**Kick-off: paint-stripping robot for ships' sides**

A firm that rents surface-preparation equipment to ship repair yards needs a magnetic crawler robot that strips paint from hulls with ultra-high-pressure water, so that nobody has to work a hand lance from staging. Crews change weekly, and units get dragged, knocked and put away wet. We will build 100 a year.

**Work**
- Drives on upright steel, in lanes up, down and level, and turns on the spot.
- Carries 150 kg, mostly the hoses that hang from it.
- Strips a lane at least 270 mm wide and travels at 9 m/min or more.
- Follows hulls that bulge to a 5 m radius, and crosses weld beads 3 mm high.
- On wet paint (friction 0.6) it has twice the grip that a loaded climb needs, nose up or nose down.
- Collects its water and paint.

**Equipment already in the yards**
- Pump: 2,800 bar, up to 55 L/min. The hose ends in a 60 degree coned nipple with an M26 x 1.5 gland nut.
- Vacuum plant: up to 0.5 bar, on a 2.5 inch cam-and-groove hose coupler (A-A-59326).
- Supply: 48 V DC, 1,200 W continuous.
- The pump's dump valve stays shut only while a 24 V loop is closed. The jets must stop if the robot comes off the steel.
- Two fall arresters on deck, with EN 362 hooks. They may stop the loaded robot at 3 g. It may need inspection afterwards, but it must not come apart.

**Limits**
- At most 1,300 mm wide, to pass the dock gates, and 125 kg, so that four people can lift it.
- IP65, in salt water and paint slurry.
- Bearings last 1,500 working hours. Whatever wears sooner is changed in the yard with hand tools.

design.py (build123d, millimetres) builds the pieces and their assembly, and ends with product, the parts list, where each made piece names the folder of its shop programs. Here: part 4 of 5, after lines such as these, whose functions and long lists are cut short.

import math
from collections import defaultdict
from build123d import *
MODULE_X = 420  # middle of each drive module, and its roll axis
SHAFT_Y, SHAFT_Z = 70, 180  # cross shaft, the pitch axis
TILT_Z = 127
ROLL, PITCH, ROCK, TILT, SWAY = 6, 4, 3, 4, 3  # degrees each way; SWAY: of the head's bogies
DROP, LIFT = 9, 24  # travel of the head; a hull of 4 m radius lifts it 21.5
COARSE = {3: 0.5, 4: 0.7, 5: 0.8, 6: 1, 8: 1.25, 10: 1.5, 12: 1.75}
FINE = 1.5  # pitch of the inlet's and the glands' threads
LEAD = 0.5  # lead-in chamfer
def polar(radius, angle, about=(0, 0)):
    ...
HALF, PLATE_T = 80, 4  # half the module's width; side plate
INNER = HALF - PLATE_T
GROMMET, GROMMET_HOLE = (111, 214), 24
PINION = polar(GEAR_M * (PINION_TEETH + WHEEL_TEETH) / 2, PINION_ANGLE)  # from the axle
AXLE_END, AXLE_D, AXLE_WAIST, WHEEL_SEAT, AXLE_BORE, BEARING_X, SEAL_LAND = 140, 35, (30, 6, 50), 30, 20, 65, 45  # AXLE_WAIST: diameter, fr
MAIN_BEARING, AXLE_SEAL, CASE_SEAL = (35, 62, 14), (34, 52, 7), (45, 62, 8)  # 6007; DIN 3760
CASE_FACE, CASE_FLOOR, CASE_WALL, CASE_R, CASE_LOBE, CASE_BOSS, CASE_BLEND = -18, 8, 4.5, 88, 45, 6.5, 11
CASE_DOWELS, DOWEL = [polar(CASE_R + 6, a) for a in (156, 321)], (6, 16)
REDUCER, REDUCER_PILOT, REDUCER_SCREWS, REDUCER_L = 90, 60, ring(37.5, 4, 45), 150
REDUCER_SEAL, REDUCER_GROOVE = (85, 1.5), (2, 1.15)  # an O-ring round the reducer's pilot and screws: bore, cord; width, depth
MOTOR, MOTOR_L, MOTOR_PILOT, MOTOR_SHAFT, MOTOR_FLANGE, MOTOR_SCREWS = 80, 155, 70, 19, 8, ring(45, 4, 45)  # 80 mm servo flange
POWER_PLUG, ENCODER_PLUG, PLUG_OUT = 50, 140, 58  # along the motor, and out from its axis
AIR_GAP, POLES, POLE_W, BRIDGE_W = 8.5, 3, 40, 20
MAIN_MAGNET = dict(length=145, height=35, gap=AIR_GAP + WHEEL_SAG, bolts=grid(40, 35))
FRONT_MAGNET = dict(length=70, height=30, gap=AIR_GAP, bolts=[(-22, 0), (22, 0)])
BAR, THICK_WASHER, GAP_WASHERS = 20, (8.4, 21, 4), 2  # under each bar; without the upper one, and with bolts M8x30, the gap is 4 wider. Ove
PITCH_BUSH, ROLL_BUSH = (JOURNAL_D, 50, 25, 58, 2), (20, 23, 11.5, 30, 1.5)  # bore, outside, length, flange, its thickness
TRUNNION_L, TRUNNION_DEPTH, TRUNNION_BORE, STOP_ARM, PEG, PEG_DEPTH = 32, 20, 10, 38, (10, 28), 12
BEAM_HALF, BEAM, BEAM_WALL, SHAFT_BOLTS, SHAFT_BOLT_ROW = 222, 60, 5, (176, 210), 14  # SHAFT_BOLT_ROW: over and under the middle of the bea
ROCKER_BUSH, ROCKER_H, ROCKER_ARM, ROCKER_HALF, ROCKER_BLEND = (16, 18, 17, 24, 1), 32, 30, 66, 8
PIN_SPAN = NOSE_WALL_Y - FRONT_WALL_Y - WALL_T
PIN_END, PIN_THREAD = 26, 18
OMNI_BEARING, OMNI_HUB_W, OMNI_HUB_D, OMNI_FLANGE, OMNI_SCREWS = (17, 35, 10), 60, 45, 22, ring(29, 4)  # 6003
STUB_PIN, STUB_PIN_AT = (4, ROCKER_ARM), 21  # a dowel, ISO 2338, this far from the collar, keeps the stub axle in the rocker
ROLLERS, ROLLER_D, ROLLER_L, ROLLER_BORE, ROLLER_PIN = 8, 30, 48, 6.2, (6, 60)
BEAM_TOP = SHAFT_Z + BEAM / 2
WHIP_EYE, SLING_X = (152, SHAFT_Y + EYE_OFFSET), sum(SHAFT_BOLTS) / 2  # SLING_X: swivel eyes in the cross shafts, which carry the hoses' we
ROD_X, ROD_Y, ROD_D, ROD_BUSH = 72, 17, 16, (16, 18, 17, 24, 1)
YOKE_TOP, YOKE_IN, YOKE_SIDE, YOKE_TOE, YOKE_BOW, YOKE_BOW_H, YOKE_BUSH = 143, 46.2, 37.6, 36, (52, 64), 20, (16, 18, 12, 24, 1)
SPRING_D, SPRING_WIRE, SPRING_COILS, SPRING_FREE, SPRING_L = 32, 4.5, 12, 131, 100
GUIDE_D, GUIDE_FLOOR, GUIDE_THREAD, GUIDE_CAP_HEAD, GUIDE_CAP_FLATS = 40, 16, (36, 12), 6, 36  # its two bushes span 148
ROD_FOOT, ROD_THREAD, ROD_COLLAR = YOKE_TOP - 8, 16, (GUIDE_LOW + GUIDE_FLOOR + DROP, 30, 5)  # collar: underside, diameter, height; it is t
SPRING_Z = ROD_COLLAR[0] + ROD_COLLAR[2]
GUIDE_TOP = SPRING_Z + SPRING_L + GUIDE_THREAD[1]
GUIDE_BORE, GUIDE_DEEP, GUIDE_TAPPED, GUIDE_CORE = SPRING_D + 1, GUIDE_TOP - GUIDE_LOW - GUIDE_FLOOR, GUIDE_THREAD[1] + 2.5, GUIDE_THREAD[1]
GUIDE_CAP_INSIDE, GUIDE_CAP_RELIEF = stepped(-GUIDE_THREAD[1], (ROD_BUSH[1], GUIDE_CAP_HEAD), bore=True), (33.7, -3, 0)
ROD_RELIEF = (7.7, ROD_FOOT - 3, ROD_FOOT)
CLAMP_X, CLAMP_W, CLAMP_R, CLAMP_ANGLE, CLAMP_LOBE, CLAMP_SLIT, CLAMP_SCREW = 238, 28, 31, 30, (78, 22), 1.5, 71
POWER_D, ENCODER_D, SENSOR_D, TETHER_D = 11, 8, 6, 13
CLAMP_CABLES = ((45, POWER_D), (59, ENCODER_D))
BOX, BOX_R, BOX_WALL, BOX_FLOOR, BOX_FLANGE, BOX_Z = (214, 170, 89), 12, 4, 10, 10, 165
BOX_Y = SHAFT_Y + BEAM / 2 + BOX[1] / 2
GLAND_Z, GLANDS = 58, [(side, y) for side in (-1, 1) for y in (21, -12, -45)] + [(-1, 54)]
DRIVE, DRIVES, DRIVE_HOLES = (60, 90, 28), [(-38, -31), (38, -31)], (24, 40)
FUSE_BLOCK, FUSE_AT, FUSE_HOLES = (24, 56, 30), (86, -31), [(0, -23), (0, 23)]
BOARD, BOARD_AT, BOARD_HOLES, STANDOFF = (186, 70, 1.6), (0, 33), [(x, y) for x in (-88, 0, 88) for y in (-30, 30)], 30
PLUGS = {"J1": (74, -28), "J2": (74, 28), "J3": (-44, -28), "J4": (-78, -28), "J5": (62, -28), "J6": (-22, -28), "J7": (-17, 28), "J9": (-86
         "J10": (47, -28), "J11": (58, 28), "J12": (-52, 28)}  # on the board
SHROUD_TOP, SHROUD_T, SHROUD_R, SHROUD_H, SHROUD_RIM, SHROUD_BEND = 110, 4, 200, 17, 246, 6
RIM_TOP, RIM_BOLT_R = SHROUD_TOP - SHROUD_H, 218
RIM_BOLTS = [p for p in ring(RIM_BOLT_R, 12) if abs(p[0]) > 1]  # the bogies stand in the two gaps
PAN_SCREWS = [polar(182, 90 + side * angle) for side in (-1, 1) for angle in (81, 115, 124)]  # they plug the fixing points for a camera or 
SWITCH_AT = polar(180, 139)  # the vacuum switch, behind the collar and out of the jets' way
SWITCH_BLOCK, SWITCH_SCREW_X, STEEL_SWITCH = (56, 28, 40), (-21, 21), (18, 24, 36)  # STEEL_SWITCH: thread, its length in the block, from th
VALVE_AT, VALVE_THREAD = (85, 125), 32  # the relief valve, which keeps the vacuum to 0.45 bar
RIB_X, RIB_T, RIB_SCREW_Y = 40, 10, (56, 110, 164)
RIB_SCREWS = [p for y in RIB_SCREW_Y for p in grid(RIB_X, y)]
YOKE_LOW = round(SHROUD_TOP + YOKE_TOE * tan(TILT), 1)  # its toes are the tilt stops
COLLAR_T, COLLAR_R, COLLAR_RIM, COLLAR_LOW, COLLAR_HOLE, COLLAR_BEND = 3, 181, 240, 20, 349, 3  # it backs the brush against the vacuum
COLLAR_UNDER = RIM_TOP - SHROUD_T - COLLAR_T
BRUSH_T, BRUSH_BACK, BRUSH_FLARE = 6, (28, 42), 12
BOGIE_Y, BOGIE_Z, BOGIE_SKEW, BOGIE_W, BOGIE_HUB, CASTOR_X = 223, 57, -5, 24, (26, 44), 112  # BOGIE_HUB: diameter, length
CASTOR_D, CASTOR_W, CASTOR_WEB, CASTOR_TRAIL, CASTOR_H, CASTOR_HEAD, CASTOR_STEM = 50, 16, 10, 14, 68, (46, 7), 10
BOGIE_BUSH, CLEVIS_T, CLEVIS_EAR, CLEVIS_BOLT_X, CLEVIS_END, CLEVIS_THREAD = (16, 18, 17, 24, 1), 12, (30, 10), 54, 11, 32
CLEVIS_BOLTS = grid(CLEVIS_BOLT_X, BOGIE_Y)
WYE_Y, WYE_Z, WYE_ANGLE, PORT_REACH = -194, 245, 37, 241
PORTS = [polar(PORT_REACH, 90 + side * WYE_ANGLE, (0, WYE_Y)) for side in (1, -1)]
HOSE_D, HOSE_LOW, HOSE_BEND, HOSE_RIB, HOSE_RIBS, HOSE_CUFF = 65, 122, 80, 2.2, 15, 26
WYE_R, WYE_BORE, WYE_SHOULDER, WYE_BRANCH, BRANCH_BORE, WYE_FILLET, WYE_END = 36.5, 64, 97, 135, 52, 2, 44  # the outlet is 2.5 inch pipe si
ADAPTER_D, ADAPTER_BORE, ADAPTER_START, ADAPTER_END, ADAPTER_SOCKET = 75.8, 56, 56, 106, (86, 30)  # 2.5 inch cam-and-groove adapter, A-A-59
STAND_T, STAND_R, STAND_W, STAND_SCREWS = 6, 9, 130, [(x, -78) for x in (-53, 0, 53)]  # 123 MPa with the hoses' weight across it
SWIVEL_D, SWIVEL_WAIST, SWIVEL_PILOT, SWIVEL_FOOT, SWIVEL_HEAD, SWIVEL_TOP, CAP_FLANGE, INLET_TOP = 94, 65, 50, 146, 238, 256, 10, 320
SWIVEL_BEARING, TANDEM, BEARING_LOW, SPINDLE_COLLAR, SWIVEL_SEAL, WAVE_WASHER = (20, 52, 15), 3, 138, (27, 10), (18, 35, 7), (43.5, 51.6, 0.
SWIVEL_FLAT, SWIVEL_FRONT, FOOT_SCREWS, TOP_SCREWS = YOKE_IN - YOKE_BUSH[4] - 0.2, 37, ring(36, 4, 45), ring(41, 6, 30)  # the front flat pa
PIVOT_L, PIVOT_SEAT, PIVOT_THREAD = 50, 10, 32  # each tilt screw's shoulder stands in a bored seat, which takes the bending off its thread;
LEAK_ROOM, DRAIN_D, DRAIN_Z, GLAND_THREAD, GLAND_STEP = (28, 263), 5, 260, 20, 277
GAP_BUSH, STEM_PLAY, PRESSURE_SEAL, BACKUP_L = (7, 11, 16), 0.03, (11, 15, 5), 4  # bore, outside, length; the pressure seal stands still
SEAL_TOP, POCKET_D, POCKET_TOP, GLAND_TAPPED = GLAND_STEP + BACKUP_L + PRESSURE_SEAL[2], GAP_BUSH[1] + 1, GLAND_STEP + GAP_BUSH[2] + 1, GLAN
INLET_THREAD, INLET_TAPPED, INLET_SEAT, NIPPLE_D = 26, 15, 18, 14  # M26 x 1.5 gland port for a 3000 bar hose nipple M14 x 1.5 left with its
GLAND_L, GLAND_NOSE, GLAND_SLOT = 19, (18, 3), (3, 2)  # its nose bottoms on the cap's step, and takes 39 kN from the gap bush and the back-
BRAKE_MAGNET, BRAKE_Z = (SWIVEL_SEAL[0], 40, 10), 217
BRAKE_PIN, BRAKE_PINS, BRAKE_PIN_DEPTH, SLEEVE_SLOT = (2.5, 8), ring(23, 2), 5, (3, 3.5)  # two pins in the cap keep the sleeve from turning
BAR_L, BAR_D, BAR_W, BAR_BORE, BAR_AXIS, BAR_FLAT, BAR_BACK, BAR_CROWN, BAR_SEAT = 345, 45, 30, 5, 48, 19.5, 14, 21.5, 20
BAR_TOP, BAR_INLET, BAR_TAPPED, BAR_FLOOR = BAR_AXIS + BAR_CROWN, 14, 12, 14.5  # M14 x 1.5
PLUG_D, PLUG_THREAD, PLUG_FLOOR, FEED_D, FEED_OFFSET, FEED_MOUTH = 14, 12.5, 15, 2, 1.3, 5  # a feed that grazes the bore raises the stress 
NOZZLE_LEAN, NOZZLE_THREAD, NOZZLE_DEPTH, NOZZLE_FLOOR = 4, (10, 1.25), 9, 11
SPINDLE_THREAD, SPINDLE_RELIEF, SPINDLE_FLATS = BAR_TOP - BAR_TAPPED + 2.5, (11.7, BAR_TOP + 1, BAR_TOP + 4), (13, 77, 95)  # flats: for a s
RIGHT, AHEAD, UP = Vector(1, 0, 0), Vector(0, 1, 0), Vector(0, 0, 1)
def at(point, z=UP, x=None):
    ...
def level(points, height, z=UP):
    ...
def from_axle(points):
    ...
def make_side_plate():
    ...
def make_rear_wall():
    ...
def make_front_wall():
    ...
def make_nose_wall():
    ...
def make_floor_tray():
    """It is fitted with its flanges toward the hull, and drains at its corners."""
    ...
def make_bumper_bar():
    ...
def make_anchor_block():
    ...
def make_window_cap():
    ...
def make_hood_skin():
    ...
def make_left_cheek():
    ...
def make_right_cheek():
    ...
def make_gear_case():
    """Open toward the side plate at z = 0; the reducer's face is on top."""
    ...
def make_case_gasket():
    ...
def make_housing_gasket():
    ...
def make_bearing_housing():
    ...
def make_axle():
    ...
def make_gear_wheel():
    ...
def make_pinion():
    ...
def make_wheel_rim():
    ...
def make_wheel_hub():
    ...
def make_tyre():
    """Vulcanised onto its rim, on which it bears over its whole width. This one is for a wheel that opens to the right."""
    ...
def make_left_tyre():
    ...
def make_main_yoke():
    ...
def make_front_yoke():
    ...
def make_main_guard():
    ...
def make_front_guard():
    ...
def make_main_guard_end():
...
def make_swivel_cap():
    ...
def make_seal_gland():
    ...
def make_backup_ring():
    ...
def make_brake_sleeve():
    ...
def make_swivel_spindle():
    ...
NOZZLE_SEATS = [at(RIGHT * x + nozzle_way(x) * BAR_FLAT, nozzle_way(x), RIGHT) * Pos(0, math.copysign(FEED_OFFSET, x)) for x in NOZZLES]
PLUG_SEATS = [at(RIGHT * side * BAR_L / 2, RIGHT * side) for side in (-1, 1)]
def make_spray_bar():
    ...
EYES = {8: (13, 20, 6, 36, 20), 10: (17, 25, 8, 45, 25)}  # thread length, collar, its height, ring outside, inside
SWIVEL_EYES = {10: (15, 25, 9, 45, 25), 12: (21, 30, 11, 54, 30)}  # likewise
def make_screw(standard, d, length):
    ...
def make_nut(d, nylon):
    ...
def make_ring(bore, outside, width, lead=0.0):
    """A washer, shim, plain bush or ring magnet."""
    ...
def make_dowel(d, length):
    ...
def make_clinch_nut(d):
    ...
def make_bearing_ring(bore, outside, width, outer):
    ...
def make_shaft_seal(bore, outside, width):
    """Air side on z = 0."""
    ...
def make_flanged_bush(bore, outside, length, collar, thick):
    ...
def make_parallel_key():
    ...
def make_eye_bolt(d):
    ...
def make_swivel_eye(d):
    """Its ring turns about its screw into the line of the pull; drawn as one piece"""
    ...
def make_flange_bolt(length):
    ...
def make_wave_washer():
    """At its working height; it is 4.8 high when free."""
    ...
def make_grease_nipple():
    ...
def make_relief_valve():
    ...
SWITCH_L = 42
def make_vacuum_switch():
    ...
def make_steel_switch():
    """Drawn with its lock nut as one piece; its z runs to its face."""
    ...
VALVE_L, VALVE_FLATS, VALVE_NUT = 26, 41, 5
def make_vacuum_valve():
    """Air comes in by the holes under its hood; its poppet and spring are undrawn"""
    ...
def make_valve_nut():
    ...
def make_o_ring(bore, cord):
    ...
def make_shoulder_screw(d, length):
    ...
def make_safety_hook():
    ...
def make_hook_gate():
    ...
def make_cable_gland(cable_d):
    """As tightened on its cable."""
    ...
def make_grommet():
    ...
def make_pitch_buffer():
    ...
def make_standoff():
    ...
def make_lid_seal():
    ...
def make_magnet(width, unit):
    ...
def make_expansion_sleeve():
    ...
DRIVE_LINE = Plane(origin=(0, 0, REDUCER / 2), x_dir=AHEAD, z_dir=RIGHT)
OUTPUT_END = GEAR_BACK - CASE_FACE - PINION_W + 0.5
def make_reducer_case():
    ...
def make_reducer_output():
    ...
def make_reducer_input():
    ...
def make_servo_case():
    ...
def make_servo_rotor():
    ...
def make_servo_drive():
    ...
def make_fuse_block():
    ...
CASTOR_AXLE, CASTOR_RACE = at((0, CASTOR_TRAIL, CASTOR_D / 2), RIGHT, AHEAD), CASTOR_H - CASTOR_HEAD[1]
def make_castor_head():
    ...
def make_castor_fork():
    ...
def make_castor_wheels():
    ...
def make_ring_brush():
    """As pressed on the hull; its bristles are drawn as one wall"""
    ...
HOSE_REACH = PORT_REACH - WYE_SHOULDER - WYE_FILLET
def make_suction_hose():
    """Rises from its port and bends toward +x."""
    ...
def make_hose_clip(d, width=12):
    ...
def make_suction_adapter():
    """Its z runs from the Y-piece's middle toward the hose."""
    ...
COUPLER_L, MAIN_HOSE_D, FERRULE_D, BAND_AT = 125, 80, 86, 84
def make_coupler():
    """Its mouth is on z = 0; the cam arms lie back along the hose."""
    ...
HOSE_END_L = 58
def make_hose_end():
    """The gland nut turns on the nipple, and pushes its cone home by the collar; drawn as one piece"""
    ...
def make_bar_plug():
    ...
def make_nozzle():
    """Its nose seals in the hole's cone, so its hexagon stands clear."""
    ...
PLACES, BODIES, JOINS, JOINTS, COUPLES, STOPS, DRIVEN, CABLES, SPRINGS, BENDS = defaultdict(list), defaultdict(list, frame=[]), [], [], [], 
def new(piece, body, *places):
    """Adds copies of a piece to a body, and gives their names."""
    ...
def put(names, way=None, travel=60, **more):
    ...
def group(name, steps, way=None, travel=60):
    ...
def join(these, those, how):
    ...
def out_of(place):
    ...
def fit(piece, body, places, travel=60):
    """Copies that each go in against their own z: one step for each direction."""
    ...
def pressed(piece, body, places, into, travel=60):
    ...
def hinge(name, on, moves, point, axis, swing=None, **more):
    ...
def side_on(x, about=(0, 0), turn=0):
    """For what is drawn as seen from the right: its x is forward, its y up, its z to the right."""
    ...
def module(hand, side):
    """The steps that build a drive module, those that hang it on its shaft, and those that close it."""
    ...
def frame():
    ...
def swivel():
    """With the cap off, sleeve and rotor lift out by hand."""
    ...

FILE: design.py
def bogie(name, side):
    """A clevis, and in it a rocking beam on two swivel castors."""
    foot = Pos(0, side * BOGIE_Y)
    outward = foot * Rot(0, 0, 90 - 90 * side)
    askew, clevis = foot * Rot(0, 0, BOGIE_SKEW), new("Bogie clevis", "head", outward)
    upright, pivot = askew * Plane.XZ.location, askew * at((0, 0, BOGIE_Z), AHEAD)
    beam = new("Bogie", name, upright)
    steps = [put(beam), *pressed("Bogie bush", name, [pivot * at(UP * k * BOGIE_HUB[1] / 2, UP * k) for k in (-1, 1)], beam)]
    hinge(name, "head", name, pivot.position, out_of(pivot), SWAY)
    STOPS.extend({"joint": name, "at": sign * SWAY, "between": beam + clevis} for sign in (-1, 1))
    for hand, stem in zip(("left", "right"), BOGIE_STEMS):
        place, fork, wheels = Pos((upright * stem).position - UP * CASTOR_H), f"{name} {hand} fork", f"{name} {hand} castor"
        steps.append(put(new("Castor head", name, place) + new("Castor fork", fork, place) + new("Castor wheels", wheels, place * CASTOR_AXLE), -UP))
        hinge(fork, name, fork, place.position, UP)
        hinge(wheels, fork, wheels, (place * CASTOR_AXLE).position, RIGHT)
    pin = [*fit("Bogie pin", "head", [askew * at((0, 0, BOGIE_Z), AHEAD * side, UP)], 80), *fit("Cap screw M5x30", "head", [outward * CLEVIS_SCREW])]
    return group(f"{name} set", [put(clevis), *group(name, steps, -UP), *pin], -UP)


def head():
    shroud, ports = new("Shroud", "head", Pos(0, 0, 0)), new("Suction port", "head", *level(PORTS, SHROUD_TOP - SHROUD_T))
    join(ports, shroud, "weld")  # TIG fillet
    under = lambda points: level(points, SHROUD_TOP - SHROUD_T, -UP)
    steps = [put(shroud), put(ports, UP), *pressed("Clinch nut M6", "head", under(PAN_SCREWS), shroud), *fit("Cap screw M6x10", "head", level(PAN_SCREWS, SHROUD_TOP)),
             *fit("Vacuum switch", "head", level([SWITCH_AT], SHROUD_TOP)), *fit("Nut M10", "head", under([SWITCH_AT])),
             *fit("Vacuum valve", "head", level([VALVE_AT], SHROUD_TOP)), *fit("Valve nut", "head", under([VALVE_AT])),
             put(new("Shroud rib", "head", *[side_on(side * RIB_X - RIB_T / 2) for side in (-1, 1)]), -UP), *fit("Button screw M6x16", "head", level(RIB_SCREWS, SHROUD_TOP))]
    collar, brush, band = new("Shroud collar", "head", Pos(0, 0, 0)), new("Ring brush", "head", Pos(0, 0, 0)), new("Brush clip", "head", Pos(0, 0, sum(BRUSH_BACK) / 2))
    join(band, brush, "clamp")
    join(brush, collar, "press")  # slipped over the collar, and squeezed onto it by the clip
    steps += [put(collar, -UP), *fit("Flange bolt M8x16", "head", level(RIM_BOLTS, RIM_TOP)), *fit("Nut M8", "head", level(RIM_BOLTS, COLLAR_UNDER, -UP)),
              put(new("Switch block", "head", STEEL_SEAT), -UP), *fit("Button screw M6x16", "head", level(STEEL_SCREWS, RIM_TOP)),
              *fit("Steel switch", "head", [STEEL_SEAT * at((0, 0, -SWITCH_BLOCK[2]), -UP)]),
              *group("brush", [put(brush), put(band, UP)], -UP), *group("swivel", swivel(), UP, 120), *fit("Button screw M8x16", "head", under(FOOT_SCREWS), 130)]
    bar_at = Pos(0, 0, BAR_AXIS)
    bar = [put(new("Spray bar", "spray bar", bar_at)), *fit("Bar plug", "spray bar", [bar_at * p for p in PLUG_SEATS]), *fit("Nozzle", "spray bar", [bar_at * p for p in NOZZLE_SEATS])]
    wye_at = Pos(0, WYE_Y, WYE_Z)
    wye, stand, adapter = new("Y-piece", "head", wye_at), new("Y stand", "head", Pos(0, 0, 0)), new("Suction adapter", "head", wye_at * at((0, 0, 0), -AHEAD, RIGHT))
    join(adapter, wye, "weld")  # TIG fillet round the socket
    ducts = [put(stand), *pressed("Clinch nut M6", "head", level(STAND_SCREWS, SHROUD_TOP + STAND_T), stand), *group("outlet", [put(wye), put(adapter, -AHEAD)], UP),
             *fit("Button screw M8x16", "head", [wye_at * p * Pos(0, 0, STAND_T) for p in WYE_FOOT_HOLES], 120)]
    for port, point, way in zip(ports, PORTS, BRANCHES):
        hose_at = at(point, UP, -way)
        hose = new("Suction hose", "head", hose_at)
        clips = new("Hose clip", "head", hose_at * Pos(0, 0, HOSE_LOW + 11), hose_at * at((HOSE_REACH - 11, 0, WYE_Z), RIGHT, UP + AHEAD * math.copysign(1, way.X)))
        join(clips, hose, "clamp")
        join(hose * 2, [port] + wye, "press")  # stretched over the spigots, and squeezed onto them by the clips
        ducts += group(f"hose {port[-1]}", [put(hose), put(clips[:1], -UP, 30), put(clips[1:], -way, 30)], way)
    coupler_at = wye_at * at((0, -ADAPTER_START, 0), -AHEAD, RIGHT)
    coupler, hose_band = new("Suction coupler", "head", coupler_at), new("Hose band", "head", coupler_at * at(UP * BAND_AT, UP, -AHEAD))
    join(coupler, adapter, "clamp")  # its two cam arms lock in the adapter's groove; the cams and its gasket are undrawn
    join(hose_band, coupler, "clamp")
    steps += [*group("ducts", ducts, UP), *fit("Button screw M6x16", "head", under(STAND_SCREWS), 130), *group("bar", bar, -UP, 80),
              *bogie("rear bogie", -1), *fit("Flange bolt M8x25", "head", level(CLEVIS_BOLTS[:2], RIM_TOP + STAND_T)),
              *bogie("front bogie", 1), *fit("Flange bolt M8x16", "head", level(CLEVIS_BOLTS[2:], RIM_TOP)),
              put(coupler, -AHEAD), put(hose_band, -AHEAD, 80), *fit("Hose end", "head", [Pos(0, 0, INLET_TOP)])]
    rods, springs = [new(piece, "yoke", *level(RODS, z)) for piece, z in (("Guide rod", 0), ("Float spring", SPRING_Z))]
    SPRINGS.extend({"copy": spring, "from": ["yoke", [x, y, SPRING_Z]], "to": ["frame", [x, y, SPRING_Z + SPRING_L]]} for spring, (x, y) in zip(springs, RODS))
    caps = new("Guide cap", "frame", *level(RODS, GUIDE_TOP))
    caps_on = [step for cap, rod in zip(caps, RODS) for step in group(cap.lower(), [put([cap]), *pressed("Rod bush", "frame", level([rod], GUIDE_TOP + GUIDE_CAP_HEAD), [cap])], UP)]
    JOINTS.append({"name": "float", "type": "slide", "on": "frame", "moves": "yoke", "at": [0, ROD_Y, BEAM_TOP], "axis": list(UP), "range": [-DROP, LIFT], "holds_by": "load"})
    hinge("tilt", "yoke", "head", (0, 0, TILT_Z), RIGHT, TILT)
    hinge("spray bar", "head", "spray bar", (0, 0, BAR_AXIS), UP)  # turned by its jets
    STOPS.extend([{"joint": "float", "at": -DROP, "between": [rods[0], "Spring guide-1"]}, {"joint": "float", "at": LIFT, "between": ["Head yoke-1", "Rod bush-1"]},
                  *[{"joint": "tilt", "at": sign * TILT, "between": ["Head yoke-1", *shroud]} for sign in (-1, 1)]])
    return [{"group": "head", "steps": steps}, put(["@head"], path=[[0, 0, -12], [0, -560, 0]]), put(rods, UP, 220), put(springs, UP, 160), *caps_on]


# ================================================================ electrics
# Supply: 48 V DC, 20 A (32 A for starting), from the ground cabinet through 50 m of tether (2 x 6 mm2, RS-485 pair, stop loop, pump loop) to the fuse block.
#   The cabinet isolates it from the mains, makes up the tether's drop (54 V at most), and takes the power of a descent in a resistor.
#   48 V, 2 x 30 A fuses: the two servo drives; each feeds its motor (rated 19 A, limited to 16) through the power cable (4 x 2.5 mm2 and a brake pair).
#   48 V, 3 A fuse: controller board J1. On it: 24 V, 1.5 A (brakes, relays, torque enable); 5 V, 0.3 A, and from it 3.3 V, 0.25 A (logic, sensors, CAN, RS-485 on J7).
# Brakes (24 V, 0.45 A each): board J4 and J5, switched by Q1 and Q2, through the power cables.
# Encoders (absolute, 5 V from the drives): encoder cables to the drives, which report to the board over CAN (J3, J6).
# Stop button (on the ground remote): two channels to the cabinet's safety relay, which cuts the 48 V and opens the pump's dump valve, whatever befalls the tether.
#   A third contact opens the stop loop, J2, which holds relay K1; K1 feeds both brakes, both drives' torque enable (J3, J6) and relay K2.
# Pump loop (24 V, 20 mA from K1 to an input of the cabinet): relay K2, the shroud's vacuum switch on J11, relay K3, and J10, in series. The dump valve shuts only while
#   it is live: so the jets run only under 0.15 bar of vacuum or more, with the head on the hull, and while the processor sees the robot travel.
#   The steel switch on J12 holds K3, which has linked contacts. The processor reads K3 and the vacuum switch, and closes K2 only if it has seen both open
#   before the robot goes onto the hull.
# Sensors: inertial sensor, thermistor on the board, leak probe on J9, vacuum switch and steel switch through the sensor cables; motor current from the drives.
def cable(d, finish, *through):
    CABLES.append({"d": d, "finish": finish, "through": [[body, list(point), list(Vector(way).normalized())] for body, point, way in through]})


def box_wiring():
    """Each lead arches under the lid and ends in a plug or terminal"""
    floor = BOX_Z + BOX_FLOOR
    plug = lambda name: ("frame", (BOARD_AT[0] + PLUGS[name][0], BOX_Y + BOARD_AT[1] + PLUGS[name][1], floor + STANDOFF + BOARD[2] + 9), UP)
    fuse = lambda y: ("frame", (FUSE_AT[0], BOX_Y + FUSE_AT[1] + y, floor + FUSE_BLOCK[2]), UP)
    drive = lambda k, y: ("frame", (DRIVES[k][0] + 16, BOX_Y + DRIVES[k][1] + y, floor + DRIVE[2]), UP)
    gland = lambda k: ("frame", (GLANDS[k][0] * (BOX[0] / 2 - 8), BOX_Y + GLANDS[k][1], BOX_Z + GLAND_Z), RIGHT * -GLANDS[k][0])
    for d, colour, start, (body, end, way) in ((4, "red", gland(5), fuse(-14)), (4, "red", fuse(-5), drive(0, -20)), (4, "red", fuse(4), drive(1, -20)), (2, "red", fuse(13), plug("J1")),
                                               (2, "yellow", gland(5), plug("J2")), (2, "blue", gland(5), plug("J7")), (3, "blue", plug("J3"), drive(0, 10)), (3, "blue", plug("J6"), drive(1, 10)),
                                               (2, "white", plug("J4"), gland(1)), (2, "white", plug("J5"), gland(4)), (2, "violet", gland(5), plug("J10")), (2, "violet", gland(2), plug("J11")), (2, "violet", gland(6), plug("J12")),
                                               (2, "black", plug("J9"), ("frame", (8 - BOX[0] / 2, BOX_Y - 8, floor), UP))):  # the leak probe lies on the floor
        cable(d, f"{colour} plastic", start, (body, end, -way))

def harness():
    wall, high, floor = BOX[0] / 2, BOX_Z + GLAND_Z, BOX_Z + BOX_FLOOR
    motor_y, motor_z = from_axle([PINION])[0]
    for hand, side, glands in (("left", -1, GLANDS[:2]), ("right", 1, GLANDS[3:5])):
        x, body, out = side * MODULE_X, f"{hand} module", RIGHT * side
        plug_x = x + CASE_FACE + REDUCER / 2 - PLUG_OUT
        power_end = [(body, (plug_x, motor_y + REDUCER_L + POWER_PLUG, motor_z - 20), UP)]
        encoder_end = [(body, (plug_x, motor_y + REDUCER_L + ENCODER_PLUG - 20, motor_z), AHEAD)]
        for (reach, d), (_, y), lane, end in zip(CLAMP_CABLES, glands[::-1], (-4.3, 5.5), (power_end, encoder_end)):
            clamp, lane = polar(reach, CLAMP_ANGLE, (SHAFT_Y, SHAFT_Z)), (GROMMET[0] + lane, GROMMET[1])
            under_motor = [(body, (plug_x + 40, *lane), out)] if side < 0 else []
            cable(d, "black rubber", ("frame", (side * (wall - 8), BOX_Y + y, high), out), ("frame", (side * (wall + 24), BOX_Y + y, high), out),
                  ("frame", (side * (CLAMP_X - CLAMP_W), *clamp), out), ("frame", (side * (CLAMP_X + CLAMP_W / 2), *clamp), out),
                  (body, (x - side * (HALF + 3), *lane), out), (body, (x - side * (INNER - 3), *lane), out), *under_motor, *end)
            drive = (side * DRIVES[1][0], BOX_Y + DRIVES[1][1] + (-20 if d == POWER_D else 10), floor + DRIVE[2])
            cable(4, "orange plastic" if d == POWER_D else "green plastic", ("frame", (side * (wall - 8), BOX_Y + y, high), -out), ("frame", drive, -UP))
    tether, sensor = (wall, BOX_Y + GLANDS[5][1], high), Vector(-wall, BOX_Y + GLANDS[2][1], high)
    cable(SENSOR_D, "black rubber", ("frame", sensor + RIGHT * 8, -RIGHT), ("frame", sensor - RIGHT * 24, -RIGHT), ("frame", sensor + (-62, -8, -24), -UP),
          ("head", (*SWITCH_AT, SHROUD_TOP + SWITCH_L + 14), -UP), ("head", (*SWITCH_AT, SHROUD_TOP + SWITCH_L), -UP))
    steel = Vector(-wall, BOX_Y + GLANDS[6][1], high)
    cable(SENSOR_D, "black rubber", ("frame", steel + RIGHT * 8, -RIGHT), ("frame", steel - RIGHT * 24, -RIGHT), ("frame", steel + (-62, -8, -24), -UP),
          ("head", (*STEEL_AT, RIM_TOP + 12), -UP), ("head", (*STEEL_AT, COLLAR_UNDER - SWITCH_BLOCK[2] + STEEL_SWITCH[1]), -UP))
    box_wiring()
    cable(TETHER_D, "black rubber", ("frame", Vector(tether) - RIGHT * 8, RIGHT), ("frame", Vector(tether) + RIGHT * 24, RIGHT), ("frame", (182, 95, 262), -AHEAD), ("frame", (188, -65, 250), (0.2, -1, 0)))
    cable(40, "yellow plastic", ("frame", (188, -65, 250), (0.35, -1, 0)), ("frame", (240, -215, 250), (0.35, -1, 0)))  # sleeve over the tether's plug
    cable(24, "yellow plastic", ("frame", (232, -192, 252), (1, 0.2, 0.3)), ("frame", (258, -187, 260), (1, 0.2, 0.3)))  # its fastening tab
    cable(TETHER_D, "black rubber", ("frame", (240, -215, 250), (0.35, -1, 0)), ("frame", (205, -275, 290), (-1, -0.2, 0.1)), ("frame", (140, -345, 300), (0, -1, -0.2)))
    cable(36, "white plastic", ("head", (0, 0, INLET_TOP + HOSE_END_L), UP), ("head", (45, -110, 480), (0.3, -1, 0)), ("head", (115, -330, 330), (0.2, -1, -0.6)))
    cable(50, "yellow plastic", ("head", (115, -330, 330), (0.2, -1, -0.6)), ("head", (135, -420, 275), (0.2, -1, -0.6)))  # sleeve over the pressure hose's coupling
    cable(36, "white plastic", ("head", (135, -420, 275), (0.2, -1, -0.6)), ("head", (175, -620, 215), (0.2, -1, -0.1)))
    cable(MAIN_HOSE_D, "#cfc4b8 plastic", ("head", (0, WYE_Y - ADAPTER_START - COUPLER_L, WYE_Z), -AHEAD), ("head", (35, -640, 200), (0.25, -1, -0.2)))
    # The hanging hoses are lashed together. Up a wall, two slings take their weight from the lashing to the cross shafts, past the floating head. Either eye bears it all.
    rope = lambda d, *through: cable(d, "#8c7d68 plastic", *[("frame", point, way) for point, way in through])
    for y, rise in ((-466, 0), (-422, 6)):
        rope(8, ((5, y, 192 + rise), -RIGHT), ((-41, y + 4, 238 + rise), UP), ((5, y, 284 + rise), RIGHT), ((140, y - 20, 274 + 2 * rise), RIGHT),
             ((172, y - 20, 246 + 2 * rise), -UP), ((140, y - 20, 218 + 2 * rise), -RIGHT), ((14, y - 4, 192 + rise), -RIGHT))
    for knot, way, tails in ((Vector(-46, -408, 250), Vector(-1, -0.5, 0), ((-82, -505, 230), (-62, -505, 230))), (Vector(174, -455, 262), Vector(1, -1, 0), ((228, -605, 235), (200, -520, 250)))):
        rope(18, (knot, way), (knot + way * 18, way))
        for tail in tails:
            rope(6, (knot + way * 18, way), (tail, -AHEAD))
    mouth = Vector(0, WYE_Y - ADAPTER_START, WYE_Z)
    for side in (-1, 1):  # a lanyard keeps each cam arm's safety pin
        cable(3, "stainless steel", ("head", mouth + (side * 22, -14, 42), (side * 0.3, -1, 0)), ("head", mouth + (side * 36, -70, 36), (side * 0.4, -1, -0.3)),
              ("head", mouth + (side * 58, -112, 4), (side * 0.3, -0.5, -1)))
    for side in (-1, 1):
        cable(5, "black plastic", ("frame", (side * SLING_X, SHAFT_Y - BEAM / 2 - 36, SHAFT_Z), (-0.2 * side, -1, 0)), ("frame", (side * 132, -180, 182), (-0.4 * side, -1, 0)), ("frame", (5 + side * 12, -462, 190), (-0.4 * side, -1, 0)))
    for side in (-1, 1):  # a locking wire ties each branch's clip to the outlet
        cable(3, "stainless steel", *[("head", (side * x, WYE_Y + y, WYE_Z + z), (-side * dx, dy, dz)) for x, y, z, dx, dy, dz in
                                      ((94, 62, 8, 1, -1.2, 0), (45, -1, 10, 1, -1, 0.6), (29, -11, 28, 1, -0.5, 1), (0, -18, WYE_R + 3, 1, -0.2, 0))])
    cable(8, "stainless steel", ("frame", (*WHIP_EYE, BEAM_TOP + 18), (-0.6, -0.5, 0.7)), ("frame", (68, 52, 298), (-0.7, -0.4, 0.4)), ("head", (12, 12, INLET_TOP + 18), (-0.7, -0.6, 0.2)))  # whip check


if __name__ == "__main__":
    frame_steps, close_box = frame()
    head_steps = head()
    (hang_left, close_left, left_tyres), (hang_right, close_right, right_tyres) = module("left", -1), module("right", 1)
    harness()
    ORDER = frame_steps + head_steps + hang_left + hang_right + close_box + close_left + close_right

    def copies(piece, shape):
        return [place * shape for place in PLACES[piece]]

    assembly = Compound(children=[
        *copies("Side plate", make_side_plate()),  # Side plate
        *copies("Rear wall", make_rear_wall()),  # Rear wall
        *copies("Front wall", make_front_wall()),  # Front wall
        *copies("Nose wall", make_nose_wall()),  # Nose wall
        *copies("Floor tray", make_floor_tray()),  # Floor tray
        *copies("Bumper bar", make_bumper_bar()),  # Bumper bar
        *copies("Anchor block", make_anchor_block()),  # Anchor block
        *copies("Window cap", make_window_cap()),  # Window cap
        *copies("Hood skin", make_hood_skin()),  # Hood skin
        *copies("Left cheek", make_left_cheek()),  # Left cheek
        *copies("Right cheek", make_right_cheek()),  # Right cheek
        *copies("Gear case", make_gear_case()),  # Gear case
        *copies("Case gasket", make_case_gasket()),  # Case gasket
        *copies("Housing gasket", make_housing_gasket()),  # Housing gasket
        *copies("Bearing housing", make_bearing_housing()),  # Bearing housing
        *copies("Axle", make_axle()),  # Axle
        *copies("Gear wheel", make_gear_wheel()),  # Gear wheel
        *copies("Pinion", make_pinion()),  # Pinion
        *copies("Wheel rim", make_wheel_rim()),  # Wheel rim
        *copies("Wheel hub", make_wheel_hub()),  # Wheel hub
        *copies("Tyre", make_tyre()),  # Tyre
        *copies("Left tyre", make_left_tyre()),  # Left tyre
        *copies("Main yoke", make_main_yoke()),  # Main yoke
        *copies("Front yoke", make_front_yoke()),  # Front yoke
        *copies("Main guard", make_main_guard()),  # Main guard
        *copies("Front guard", make_front_guard()),  # Front guard
        *copies("Main guard end", make_main_guard_end()),  # Main guard end
        *copies("Front guard end", make_front_guard_end()),  # Front guard end
        *copies("Magnet bar", make_magnet_bar()),  # Magnet bar
        *copies("Magnet post", make_magnet_post()),  # Magnet post
        *copies("Gimbal", make_gimbal()),  # Gimbal
        *copies("Trunnion", make_trunnion()),  # Trunnion
        *copies("Pitch lever", make_pitch_lever()),  # Pitch lever
        *copies("Cross shaft", make_cross_shaft()),  # Cross shaft
        *copies("Rocker", make_rocker()),  # Rocker
        *copies("Rocker pin", make_rocker_pin()),  # Rocker pin
        *copies("Stub axle", make_stub_axle()),  # Stub axle
        *copies("Omni hub", make_omni_hub()),  # Omni hub
        *copies("Omni spacer", make_omni_spacer()),  # Omni spacer
        *copies("Omni spider", make_omni_spider()),  # Omni spider
        *copies("Pin retainer", make_pin_retainer()),  # Pin retainer
        *copies("Roller", make_roller()),  # Roller
        *copies("Centre beam", make_centre_beam()),  # Centre beam
        *copies("Crush sleeve", make_crush_sleeve()),  # Crush sleeve
        *copies("Guide bracket", make_guide_bracket()),  # Guide bracket
        *copies("Spring guide", make_spring_guide()),  # Spring guide
        *copies("Guide cap", make_guide_cap()),  # Guide cap
        *copies("Guide rod", make_guide_rod()),  # Guide rod
        *copies("Float spring", make_float_spring()),  # Float spring
        *copies("Head yoke", make_head_yoke()),  # Head yoke
        *copies("Cable clamp", make_cable_clamp()),  # Cable clamp
        *copies("Control box", make_control_box()),  # Control box
        *copies("Box lid", make_box_lid()),  # Box lid
        *copies("Controller board", make_controller_board()),  # Controller board
        *copies("Shroud", make_shroud()),  # Shroud
        *copies("Suction port", make_suction_port()),  # Suction port
        *copies("Shroud rib", make_shroud_rib()),  # Shroud rib
        *copies("Shroud collar", make_shroud_collar()),  # Shroud collar
        *copies("Switch block", make_switch_block()),  # Switch block
        *copies("Bogie clevis", make_bogie_clevis()),  # Bogie clevis
        *copies("Bogie pin", make_bogie_pin()),  # Bogie pin
        *copies("Bogie", make_bogie()),  # Bogie
        *copies("Y-piece", make_y_piece()),  # Y-piece
        *copies("Y stand", make_y_stand()),  # Y stand
        *copies("Swivel housing", make_swivel_housing()),  # Swivel housing
        *copies("Swivel cap", make_swivel_cap()),  # Swivel cap
        *copies("Seal gland", make_seal_gland()),  # Seal gland
        *copies("Backup ring", make_backup_ring()),  # Backup ring
        *copies("Brake sleeve", make_brake_sleeve()),  # Brake sleeve
        *copies("Swivel spindle", make_swivel_spindle()),  # Swivel spindle
        *copies("Spray bar", make_spray_bar()),  # Spray bar
        *copies("Reducer case", make_reducer_case()),  # Reducer case
        *copies("Reducer input", make_reducer_input()),  # Reducer input
        *copies("Reducer output", make_reducer_output()),  # Reducer output
        *copies("Servo case", make_servo_case()),  # Servo case
        *copies("Servo rotor", make_servo_rotor()),  # Servo rotor
        *copies("Axle bearing inner ring", make_bearing_ring(*MAIN_BEARING, False)),  # Axle bearing inner ring
        *copies("Axle bearing outer ring", make_bearing_ring(*MAIN_BEARING, True)),  # Axle bearing outer ring
        *copies("Omni bearing inner ring", make_bearing_ring(*OMNI_BEARING, False)),  # Omni bearing inner ring
        *copies("Omni bearing outer ring", make_bearing_ring(*OMNI_BEARING, True)),  # Omni bearing outer ring
        *copies("Swivel bearing inner ring", make_bearing_ring(*SWIVEL_BEARING, False)),  # Swivel bearing inner ring
        *copies("Swivel bearing outer ring", make_bearing_ring(*SWIVEL_BEARING, True)),  # Swivel bearing outer ring
        *copies("Axle seal", make_shaft_seal(*AXLE_SEAL)),  # Axle seal
        *copies("Case seal", make_shaft_seal(*CASE_SEAL)),  # Case seal
        *copies("Reducer seal", make_o_ring(*REDUCER_SEAL)),  # Reducer seal
        *copies("Swivel seal", make_shaft_seal(*SWIVEL_SEAL)),  # Swivel seal
        *copies("Pitch bush", make_flanged_bush(*PITCH_BUSH)),  # Pitch bush
        *copies("Roll bush", make_flanged_bush(*ROLL_BUSH)),  # Roll bush
        *copies("Rocker bush", make_flanged_bush(*ROCKER_BUSH)),  # Rocker bush
        *copies("Tilt bush", make_flanged_bush(*YOKE_BUSH)),  # Tilt bush
        *copies("Rod bush", make_flanged_bush(*ROD_BUSH)),  # Rod bush
        *copies("Bogie bush", make_flanged_bush(*BOGIE_BUSH)),  # Bogie bush
        *copies("Wave washer", make_wave_washer()),  # Wave washer
        *copies("Grease nipple", make_grease_nipple()),  # Grease nipple
        *copies("Relief valve", make_relief_valve()),  # Relief valve
        *copies("Axle key", make_parallel_key()),  # Axle key
        *copies("Axle shim", make_ring(AXLE_D + 0.6, 45, 2)),  # Axle shim
        *copies("Expansion sleeve", make_expansion_sleeve()),  # Expansion sleeve
        *copies("Pole magnet", make_magnet(POLE_W, MAIN_MAGNET)),  # Pole magnet
        *copies("Bridge magnet", make_magnet(BRIDGE_W, MAIN_MAGNET)),  # Bridge magnet
        *copies("Front pole magnet", make_magnet(POLE_W, FRONT_MAGNET)),  # Front pole magnet
        *copies("Front bridge magnet", make_magnet(BRIDGE_W, FRONT_MAGNET)),  # Front bridge magnet
        *copies("Main potting", make_potting(MAIN_MAGNET)),  # Main potting
        *copies("Front potting", make_potting(FRONT_MAGNET)),  # Front potting
        *copies("Brake magnet", make_ring(BRAKE_MAGNET[0] + 0.1, *BRAKE_MAGNET[1:], LEAD)),  # Brake magnet
        *copies("Gap bush", make_ring(*GAP_BUSH)),  # Gap bush
        *copies("Pressure seal", make_ring(*PRESSURE_SEAL)),  # Pressure seal
        *copies("Nozzle", make_nozzle()),  # Nozzle
        *copies("Hose end", make_hose_end()),  # Hose end
        *copies("Suction hose", make_suction_hose()),  # Suction hose
        *copies("Hose clip", make_hose_clip(HOSE_D)),  # Hose clip
        *copies("Hose band", make_hose_clip(FERRULE_D, 20)),  # Hose band
        *copies("Ring brush", make_ring_brush()),  # Ring brush
        *copies("Brush clip", make_hose_clip(2 * (COLLAR_R + BRUSH_T))),  # Brush clip
        *copies("Suction adapter", make_suction_adapter()),  # Suction adapter
        *copies("Suction coupler", make_coupler()),  # Suction coupler
        *copies("Castor head", make_castor_head()),  # Castor head
        *copies("Castor fork", make_castor_fork()),  # Castor fork
        *copies("Castor wheels", make_castor_wheels()),  # Castor wheels
        *copies("Vacuum switch", make_vacuum_switch()),  # Vacuum switch
        *copies("Steel switch", make_steel_switch()),  # Steel switch
        *copies("Vacuum valve", make_vacuum_valve()),  # Vacuum valve
        *copies("Valve nut", make_valve_nut()),  # Valve nut
        *copies("Servo drive", make_servo_drive()),  # Servo drive
        *copies("Fuse block", make_fuse_block()),  # Fuse block
        *copies("Power gland", make_cable_gland(POWER_D)),  # Power gland
        *copies("Encoder gland", make_cable_gland(ENCODER_D)),  # Encoder gland
        *copies("Sensor gland", make_cable_gland(SENSOR_D)),  # Sensor gland
        *copies("Tether gland", make_cable_gland(TETHER_D)),  # Tether gland
        *copies("Grommet", make_grommet()),  # Grommet
        *copies("Lid seal", make_lid_seal()),  # Lid seal
        *copies("Standoff", make_standoff()),  # Standoff
        *copies("Anchor eye", make_swivel_eye(12)),  # Anchor eye
        *copies("Sling eye", make_swivel_eye(10)),  # Sling eye
        *copies("Tow eye", make_eye_bolt(10)),  # Tow eye
        *copies("Beam eye", make_eye_bolt(8)),  # Beam eye
        *copies("Safety hook", make_safety_hook()),  # Safety hook
        *copies("Hook gate", make_hook_gate()),  # Hook gate
        *copies("Tilt screw", make_shoulder_screw(YOKE_BUSH[0], PIVOT_L)),  # Tilt screw
        *copies("Pitch peg", make_dowel(*PEG)),  # Pitch peg
        *copies("Brake pin", make_dowel(*BRAKE_PIN)),  # Brake pin
        *copies("Case dowel", make_dowel(*DOWEL)),  # Case dowel
        *copies("Roller pin", make_dowel(*ROLLER_PIN)),  # Roller pin
        *copies("Stub pin", make_dowel(*STUB_PIN)),  # Stub pin
        *copies("Bar plug", make_bar_plug()),  # Bar plug
        *copies("Pitch buffer", make_pitch_buffer()),  # Pitch buffer
        *copies("Thick washer M8", make_ring(*THICK_WASHER)),  # Thick washer M8
        *copies("Button screw M4x6", make_screw("ISO7380", 4, 6)),  # Button screw M4x6
        *copies("Button screw M4x8", make_screw("ISO7380", 4, 8)),  # Button screw M4x8
        *copies("Cap screw M6x10", make_screw("ISO4762", 6, 10)),  # Cap screw M6x10
        *copies("Button screw M5x8", make_screw("ISO7380", 5, 8)),  # Button screw M5x8
        *copies("Button screw M5x10", make_screw("ISO7380", 5, 10)),  # Button screw M5x10
        *copies("Button screw M5x12", make_screw("ISO7380", 5, 12)),  # Button screw M5x12
        *copies("Button screw M5x16", make_screw("ISO7380", 5, 16)),  # Button screw M5x16
        *copies("Button screw M6x12", make_screw("ISO7380", 6, 12)),  # Button screw M6x12
        *copies("Button screw M6x16", make_screw("ISO7380", 6, 16)),  # Button screw M6x16
        *copies("Sealing screw M6x16", make_screw("ISO7380", 6, 16)),  # Sealing screw M6x16
        *copies("Button screw M8x16", make_screw("ISO7380", 8, 16)),  # Button screw M8x16
        *copies("Button screw M8x20", make_screw("ISO7380", 8, 20)),  # Button screw M8x20
        *copies("Cap screw M3x6", make_screw("ISO4762", 3, 6)),  # Cap screw M3x6
        *copies("Cap screw M4x8", make_screw("ISO4762", 4, 8)),  # Cap screw M4x8
        *copies("Cap screw M5x12", make_screw("ISO4762", 5, 12)),  # Cap screw M5x12
        *copies("Cap screw M5x30", make_screw("ISO4762", 5, 30)),  # Cap screw M5x30
        *copies("Cap screw M6x20", make_screw("ISO4762", 6, 20)),  # Cap screw M6x20
        *copies("Cap screw M8x16", make_screw("ISO4762", 8, 16)),  # Cap screw M8x16
        *copies("Cap screw M8x70", make_screw("ISO4762", 8, 70)),  # Cap screw M8x70
        *copies("Cap screw M8x90", make_screw("ISO4762", 8, 90)),  # Cap screw M8x90
        *copies("Countersunk screw M6x20", make_screw("ISO10642", 6, 20)),  # Countersunk screw M6x20
        *copies("Flange bolt M8x16", make_flange_bolt(16)),  # Flange bolt M8x16
        *copies("Flange bolt M8x25", make_flange_bolt(25)),  # Flange bolt M8x25
        *copies("Hexagon bolt M8x35", make_screw("ISO4017", 8, 35)),  # Hexagon bolt M8x35
        *copies("Hexagon bolt M8x80", make_screw("ISO4017", 8, 80)),  # Hexagon bolt M8x80
        *copies("Nut M8", make_nut(8, False)),  # Nut M8
        *copies("Nut M10", make_nut(10, False)),  # Nut M10
        *copies("Lock nut M5", make_nut(5, True)),  # Lock nut M5
        *copies("Lock nut M12", make_nut(12, True)),  # Lock nut M12
        *copies("Clinch nut M5", make_clinch_nut(5)),  # Clinch nut M5
        *copies("Clinch nut M6", make_clinch_nut(6)),  # Clinch nut M6
        *copies("Washer M12", make_ring(13, 24, 2.5)),  # Washer M12
        *copies("End washer", make_ring(9, 28, 3)),  # End washer
    ])

    def made(piece, material, finish, **more):
        return {piece: {"folder": piece.lower().replace(" ", "_").replace("-", "_"), "material": material, "finish": finish, **more}}

    def bought(piece, name, material="stainless steel 316", finish="stainless steel", **more):
        return {piece: {"bought": name, "material": material, "finish": finish, **more}}

    def thread(male, d, start, end, pitch=None):
        return {"male": male, "d": d, "pitch": pitch or COARSE[d], "from": list(start), "to": list(end)}

    def tapped(d, places, depth):
        return [thread(False, d, p.position, p.position - out_of(p) * depth) for p in places]

    BAR_STOCK, SHEET, STAINLESS, GEAR_STEEL = "aluminium 6061-T6", "aluminium 5052-H32", "stainless steel 316", "case-hardening steel 16MnCr5"
    GREY, RED, BLACK, BRIGHT, STEEL = "#8b8f98 paint", "#e0443e paint", "#26272a paint", "aluminium", "stainless steel"
    REDUCER_NAME = "right-angle planetary reducer, frame 90, 100 to 1, 110 N m, output 22 x 40 on taper roller bearings, IP65"
    SERVO_NAME = "servo motor 48 V, 750 W, 3000 rpm, 2.39 N m, with 24 V spring brake and absolute encoder, IP67"
    CASTOR_NAME = "heavy-duty twin-wheel swivel castor 50, polyurethane treads, sealed bearings, stem M12, 68 high, 200 kg"
    HOOK_NAME = "fall arrester's safety hook with locking gate, EN 362, 22 kN, forged aluminium"
    PIECES = [
        made("Side plate", BAR_STOCK, GREY),
        made("Rear wall", BAR_STOCK, BLACK),
        made("Front wall", BAR_STOCK, BLACK),
        made("Nose wall", BAR_STOCK, BLACK),
        made("Floor tray", SHEET, BRIGHT),
        made("Bumper bar", BAR_STOCK, BRIGHT),
        made("Anchor block", BAR_STOCK, BLACK),
        made("Window cap", SHEET, GREY),
        made("Hood skin", SHEET, GREY),
        made("Left cheek", SHEET, RED),
        made("Right cheek", SHEET, RED),
        made("Gear case", BAR_STOCK, BRIGHT),
        made("Case gasket", "rubber NBR", "black rubber"),
        made("Housing gasket", "rubber NBR", "black rubber"),
        made("Bearing housing", BAR_STOCK, BRIGHT),
        made("Axle", "stainless steel 420", STEEL),
        made("Gear wheel", GEAR_STEEL, "blackened steel"),
        made("Pinion", GEAR_STEEL, "blackened steel"),
        made("Wheel rim", SHEET, BLACK),
        made("Wheel hub", BAR_STOCK, BLACK),
        made("Tyre", "rubber NR", "black rubber"),
        made("Left tyre", "rubber NR", "black rubber"),
        made("Main yoke", "mild steel S235", "zinc steel"),
        made("Front yoke", "mild steel S235", "zinc steel"),
        made("Main guard", STAINLESS, STEEL),
        made("Front guard", STAINLESS, STEEL),
        made("Main guard end", STAINLESS, STEEL),
        made("Front guard end", STAINLESS, STEEL),
        made("Magnet bar", BAR_STOCK, BRIGHT),
        made("Magnet post", BAR_STOCK, BRIGHT),
        made("Gimbal", BAR_STOCK, BRIGHT),
        made("Trunnion", STAINLESS, STEEL),
        made("Pitch lever", BAR_STOCK, BRIGHT),
        made("Cross shaft", BAR_STOCK, BRIGHT),
        made("Rocker", BAR_STOCK, BLACK),
        made("Rocker pin", STAINLESS, STEEL, threads=[thread(True, 12, UP * side * (PIN_SPAN / 2 + PIN_END), UP * side * (PIN_SPAN / 2 + PIN_END - PIN_THREAD)) for side in (-1, 1)]),
        made("Stub axle", "stainless steel 420", STEEL),
        made("Omni hub", BAR_STOCK, BLACK),
        made("Omni spacer", BAR_STOCK, BRIGHT),
        made("Omni spider", BAR_STOCK, BLACK),
        made("Pin retainer", BAR_STOCK, BLACK),
        made("Roller", "TPU", "#3a3a3d plastic"),
        made("Centre beam", BAR_STOCK, BLACK),
        made("Crush sleeve", BAR_STOCK, BRIGHT),
        made("Guide bracket", BAR_STOCK, BLACK),
        made("Spring guide", BAR_STOCK, BLACK, threads=[thread(False, GUIDE_THREAD[0], UP * GUIDE_TOP, UP * (GUIDE_TOP - GUIDE_TAPPED), FINE)]),
        made("Guide cap", BAR_STOCK, BLACK, threads=[thread(True, GUIDE_THREAD[0], UP * -GUIDE_THREAD[1], UP * GUIDE_CAP_RELIEF[1], FINE)]),
        made("Guide rod", "stainless steel 420", STEEL, threads=[thread(True, 10, UP * (ROD_FOOT - ROD_THREAD), UP * ROD_RELIEF[1])]),
        made("Float spring", "stainless steel 304", STEEL),
        made("Head yoke", BAR_STOCK, BLACK, threads=tapped(10, level(RODS, ROD_FOOT), ROD_FOOT - YOKE_LOW)),
        made("Cable clamp", "ASA", "#2f8064 plastic"),
        made("Control box", BAR_STOCK, BLACK),
        made("Box lid", SHEET, BLACK),
        made("Controller board", "FR4", "green"),
        made("Shroud", SHEET, BLACK),
        made("Suction port", BAR_STOCK, BLACK),
        made("Shroud rib", BAR_STOCK, BLACK),
        made("Shroud collar", SHEET, BLACK),
        made("Switch block", BAR_STOCK, BLACK),
        made("Bogie clevis", BAR_STOCK, BLACK),
        made("Bogie pin", STAINLESS, STEEL),
        made("Bogie", BAR_STOCK, BLACK),
        made("Y-piece", "aluminium A356", "#5c5a60 paint"),
        made("Y stand", SHEET, BLACK),
        made("Swivel housing", BAR_STOCK, BRIGHT),
        made("Swivel cap", "stainless steel 420", STEEL, threads=[thread(False, GLAND_THREAD, UP * LEAK_ROOM[1], UP * GLAND_TAPPED, FINE)]),
        made("Seal gland", "stainless steel 420", STEEL, threads=[thread(True, GLAND_THREAD, UP * -GLAND_NOSE[1], UP * -GLAND_L, FINE)]),
        made("Backup ring", "phosphor bronze", "bronze"),
        made("Brake sleeve", "copper", "copper"),
        made("Swivel spindle", "stainless steel 420", STEEL, threads=[thread(True, BAR_INLET, UP * SPINDLE_THREAD, UP * SPINDLE_RELIEF[1], FINE)]),
        made("Spray bar", "stainless steel 420", STEEL, threads=[thread(False, BAR_INLET, UP * BAR_CROWN, UP * (BAR_CROWN - BAR_TAPPED), FINE)]),
        bought("Reducer case", REDUCER_NAME, BAR_STOCK, BRIGHT, grams=3300, threads=tapped(6, level(REDUCER_SCREWS, 0, -UP) + [DRIVE_LINE.location * p for p in level(MOTOR_SCREWS, REDUCER_L)], 15)),
        bought("Reducer input", REDUCER_NAME, "steel C45", "bright steel", grams=300),
        bought("Reducer output", REDUCER_NAME, "steel C45", "bright steel", grams=600, threads=tapped(8, level([(0, 0)], OUTPUT_END, -UP), 19)),
        bought("Servo case", SERVO_NAME, BAR_STOCK, BLACK, grams=2200),
        bought("Servo rotor", SERVO_NAME, "steel C45", "bright steel", grams=700),
        bought("Axle bearing inner ring", "ball bearing 6007-2RS, 35 x 62 x 14, stainless", "stainless steel 420", grams=55),
        bought("Axle bearing outer ring", "ball bearing 6007-2RS, 35 x 62 x 14, stainless", "stainless steel 420", grams=100),
        bought("Omni bearing inner ring", "BEARING 6003", "stainless steel 420", grams=12),
        bought("Omni bearing outer ring", "BEARING 6003", "stainless steel 420", grams=27),
        bought("Swivel bearing inner ring", "angular contact ball bearing 7304-2RS, 20 x 52 x 15, universally matched", "stainless steel 420", grams=45),
        bought("Swivel bearing outer ring", "angular contact ball bearing 7304-2RS, 20 x 52 x 15, universally matched", "stainless steel 420", grams=100),
        bought("Axle seal", "rotary shaft seal 34 x 52 x 7, type AS, nbr", "rubber", "black rubber", grams=18),
        bought("Case seal", "rotary shaft seal 45 x 62 x 8, type A, nbr", "rubber", "black rubber", grams=24),
        bought("Reducer seal", "ORING 85x1.5", "rubber NBR", "black rubber"),
        bought("Swivel seal", "rotary shaft seal 18 x 35 x 7, type AS, fkm", "rubber", "black rubber", grams=10),
        *[bought(f"{kind} bush", "flanged plain bush {:g} x {:g} x {:g}, flange {:g}, PPS with glass and PTFE, for use under water".format(*sizes), "PPS-GF40", "dark grey plastic", grams=grams)
          for kind, sizes, grams in (("Pitch", PITCH_BUSH, 17), ("Roll", ROLL_BUSH, 2.6), ("Rocker", ROCKER_BUSH, 1.8), ("Tilt", YOKE_BUSH, 1.4), ("Rod", ROD_BUSH, 1.8), ("Bogie", BOGIE_BUSH, 1.8))],
        bought("Wave washer", "wave spring washer for bearing 6205, 51.6 x 43.5 x 0.6, 100 N", "spring steel", "bright steel", grams=2.85, flexible=True),
        bought("Grease nipple", "grease nipple M6, DIN 71412 A, straight, stainless", grams=3.1, threads=[thread(True, 6, (0, 0, 0), (0, 0, -5.5))]),
        bought("Relief valve", "grease relief valve M6, opens at 0.3 bar, stainless", grams=3, threads=[thread(True, 6, (0, 0, 0), (0, 0, -5.5))]),
        bought("Axle key", "parallel key DIN6885 A 12 x 8 x 32, 42CrMo4 hardened and tempered", "alloy steel 42CrMo4", "bright steel", grams=22),
        bought("Axle shim", "support ring DIN 988 35 x 45 x 2", "spring steel", "bright steel", grams=9),  # chosen in steps of 0.1 to set the axle's end float
        bought("Expansion sleeve", "keyless locking assembly 30 x 55, six screws M6, 450 N m, stainless", grams=300),
        bought("Pole magnet", "block magnet 40 x 145 x 35, neodymium N50, magnetised through the 35, epoxy coated", "neodymium", "black paint", grams=1522),
        bought("Bridge magnet", "block magnet 20 x 145 x 35, neodymium N48H, magnetised through the 20, epoxy coated", "neodymium", "black paint", grams=761),
        bought("Front pole magnet", "block magnet 40 x 70 x 30, neodymium N50, magnetised through the 30, epoxy coated", "neodymium", "black paint", grams=630),
        bought("Front bridge magnet", "block magnet 20 x 70 x 30, neodymium N48H, magnetised through the 20, epoxy coated", "neodymium", "black paint", grams=315),
        *[bought(f"{kind} potting", "two-part polyurethane potting resin, for sea water", "resin", "black plastic", grams=grams) for kind, grams in (("Main", 90), ("Front", 46))],
        bought("Brake magnet", "ring magnet 40 x 18 x 10, eight poles, neodymium N42SH, 150 C", "neodymium", "nickel-plated", grams=75),
        bought("Gap bush", "gap seal bush 7 x 11 x 16 for a 3000 bar swivel, nickel-bound tungsten carbide, lapped", "tungsten carbide", "bright steel", grams=13),
        bought("Pressure seal", "static high-pressure seal 11 x 15 x 5, 3000 bar, UHMW-PE", "HDPE", "white plastic", grams=0.4),
        bought("Nozzle", "sapphire water jet nozzle 0.35 mm, M10 x 1.25 with 60 degree cone, 3000 bar", grams=11, threads=[thread(True, 10, (0, 0, 1), (0, 0, 1 - NOZZLE_DEPTH), NOZZLE_THREAD[1])]),
        bought("Hose end", "swaged hose end DN8, 3000 bar, with coned left-hand nipple, collar and gland nut M26 x 1.5", grams=270,
               threads=[thread(True, INLET_THREAD, (0, 0, 3), (0, 0, 2.5 - INLET_TAPPED), FINE)]),
        bought("Suction hose", "wire-reinforced polyurethane suction hose, bore 60, 0.6 bar vacuum", "TPU", "#8a6048 plastic", grams=170),
        bought("Hose clip", "worm-drive hose clip 50 to 70, 12 wide, stainless", grams=30),

        bought("Hose band", "band clamp 80 to 90, 20 wide, stainless, black", finish="black paint", grams=60),
        bought("Ring brush", "ring brush 362 with barrier foil, nylon bristles 35 long, flared, in a rubber back", "rubber", "black rubber", grams=240),
        bought("Brush clip", "worm-drive hose clip 360 to 380, 12 wide, stainless", grams=100),
        bought("Suction adapter", "cam-and-groove adapter 2.5 inch, A-A-59326, socket weld, aluminium", BAR_STOCK, BRIGHT, grams=380),
        bought("Suction coupler", "cam-and-groove coupler 2.5 inch, type C, with ferrule, aluminium", "aluminium A356", BRIGHT, grams=650),
        bought("Castor head", CASTOR_NAME, finish="black paint", grams=100, threads=[thread(True, 12, UP * CASTOR_H, UP * (CASTOR_H + CASTOR_STEM))]),
        bought("Castor fork", CASTOR_NAME, finish="black paint", grams=140),
        bought("Castor wheels", CASTOR_NAME, "TPU", "#3a3a3d plastic", grams=160),
        bought("Vacuum switch", "vacuum switch M10, closes at 0.15 bar, 24 V, IP67, with cable", finish="black plastic", grams=55, threads=[thread(True, 10, (0, 0, 0), (0, 0, -15))]),
        bought("Steel switch", "inductive proximity switch M18 x 1, 60 long, non-flush, senses steel at 20 mm, closes on steel, 24 V, IP68, with nut and cable", "brass", "nickel-plated", grams=70,
               threads=[thread(True, STEEL_SWITCH[0], (0, 0, 0), (0, 0, -STEEL_SWITCH[1]), 1)]),
        bought("Vacuum valve", "vacuum relief valve M32 x 1.5, opens at 0.45 bar, 250 m3/h, aluminium", BAR_STOCK, BRIGHT, grams=70, threads=[thread(True, VALVE_THREAD, (0, 0, 0), (0, 0, -VALVE_L), FINE)]),
        bought("Valve nut", "thin lock nut M32 x 1.5, stainless", grams=26, threads=[thread(False, VALVE_THREAD, (0, 0, 0), (0, 0, VALVE_NUT), FINE)]),
        bought("Servo drive", "servo drive 48 V, 20 A, 40 A peak, CANopen, safe torque off", BAR_STOCK, "dark grey paint", grams=200),
        bought("Fuse block", "fused distribution block 58 V, 2 x 30 A and 3 A, with return bar", "PA6-GF30 V0", "black plastic", grams=60),
        *[bought(f"{kind} gland", f"nickel-plated cable gland M20 x 1.5, cable {span} mm, IP68", "brass", "nickel-plated", grams=47, threads=[thread(True, 20, (0, 0, 0), (0, 0, -7), FINE)])
          for kind, span in (("Sensor", "5 to 9"), ("Encoder", "5 to 9"), ("Power", "7 to 12"), ("Tether", "9 to 14"))],
        bought("Grommet", "rubber grommet for a 24 mm hole, 24 x 20, 4 mm panel", "rubber", "black rubber", grams=3, flexible=True),
        bought("Lid seal", "O-ring 235 x 2.5, silicone", "silicone", "red rubber", grams=4),
        bought("Standoff", "brass board pillar M3 x 30, male and female", "brass", "brass", grams=6, threads=[thread(True, 3, (0, 0, 0), (0, 0, -6)), *tapped(3, [Pos(0, 0, STANDOFF)], 7)]),
        bought("Anchor eye", "swivel eye bolt M12, 750 kg in any direction, safety factor 4, stainless", grams=190, threads=[thread(True, 12, (0, 0, 0), (0, 0, -SWIVEL_EYES[12][0]))]),
        bought("Sling eye", "swivel eye bolt M10, 400 kg in any direction, safety factor 4, stainless", grams=105, threads=[thread(True, 10, (0, 0, 0), (0, 0, -SWIVEL_EYES[10][0]))]),
        bought("Tow eye", "eye bolt DIN580 M10, 230 kg, stainless A2", grams=93, threads=[thread(True, 10, (0, 0, 0), (0, 0, -EYES[10][0]))]),  # for a hand line only
        bought("Beam eye", "eye bolt DIN580 M8, 140 kg, stainless A2", grams=47, threads=[thread(True, 8, (0, 0, 0), (0, 0, -EYES[8][0]))]),
        bought("Tilt screw", "shoulder screw 16 x 50, M12, ISO 7379, stainless", grams=125, threads=[thread(True, 12, (0, 0, -3), (0, 0, -18))]),
        bought("Safety hook", HOOK_NAME, "aluminium 7075-T6", BRIGHT, grams=160),
        bought("Hook gate", HOOK_NAME, "aluminium 7075-T6", BRIGHT, grams=10),
        bought("Pitch peg", "ISO2338 10x28"),
        bought("Brake pin", "ISO2338 2.5x8"),
        bought("Case dowel", "ISO2338 6x16"),
        bought("Roller pin", "hardened dowel pin 6 x 60, martensitic stainless steel C1, ISO 8734", "stainless steel 420", grams=13),
        bought("Stub pin", "ISO2338 4x30"),
        bought("Bar plug", "high-pressure plug M14 x 1.5 with 60 degree cone, 3000 bar", grams=13, threads=[thread(True, PLUG_D, (0, 0, 0), (0, 0, 1.5 - PLUG_THREAD), FINE)]),
        bought("Pitch buffer", "polyurethane bush 10 x 22.5 x 10, 90 Shore A", "rubber", "black rubber", grams=3, flexible=True),
        bought("Thick washer M8", "washer DIN 7349 M8, 8.4 x 21 x 4", grams=9),
        bought("Button screw M4x6", "ISO7380 M4x6"),
        bought("Button screw M4x8", "ISO7380 M4x8"),
        bought("Cap screw M6x10", "ISO4762 M6x10"),
        bought("Button screw M5x8", "ISO7380 M5x8"),
        bought("Button screw M5x10", "ISO7380 M5x10"),
        bought("Button screw M5x12", "ISO7380 M5x12"),
        bought("Button screw M5x16", "ISO7380 M5x16"),
        bought("Button screw M6x12", "ISO7380 M6x12"),
        bought("Button screw M6x16", "ISO7380 M6x16"),
        bought("Sealing screw M6x16", "button head sealing screw M6 x 16, stainless, with a captive NBR ring under its head", grams=5, threads=[thread(True, 6, (0, 0, 0), (0, 0, -16))]),
        bought("Button screw M8x16", "ISO7380 M8x16"),
        bought("Button screw M8x20", "ISO7380 M8x20"),
        bought("Cap screw M3x6", "ISO4762 M3x6"),
        bought("Cap screw M4x8", "ISO4762 M4x8"),
        bought("Cap screw M5x12", "ISO4762 M5x12"),
        bought("Cap screw M5x30", "ISO4762 M5x30"),
        bought("Cap screw M6x20", "ISO4762 M6x20"),
        bought("Cap screw M8x16", "ISO4762 M8x16"),
        bought("Cap screw M8x70", "ISO4762 M8x70"),
        bought("Cap screw M8x90", "ISO4762 M8x90"),
        bought("Countersunk screw M6x20", "ISO10642 M6x20"),
        *[bought(f"Flange bolt M8x{length}", f"hex flange bolt M8 x {length}, stainless A4, DIN 6921", grams=grams, threads=[thread(True, 8, (0, 0, -2.5), (0, 0, -length))]) for length, grams in ((16, 16), (25, 19))],
        bought("Hexagon bolt M8x35", "ISO4017 M8x35"),
        bought("Hexagon bolt M8x80", "ISO4017 M8x80"),
        bought("Nut M8", "ISO4032 M8"),
        bought("Nut M10", "ISO4032 M10"),
        bought("Lock nut M5", "ISO7040 M5"),
        bought("Lock nut M12", "ISO7040 M12"),
        bought("Clinch nut M5", "CLINCH M5"),
        bought("Clinch nut M6", "CLINCH M6"),
        bought("Washer M12", "ISO7089 M12"),
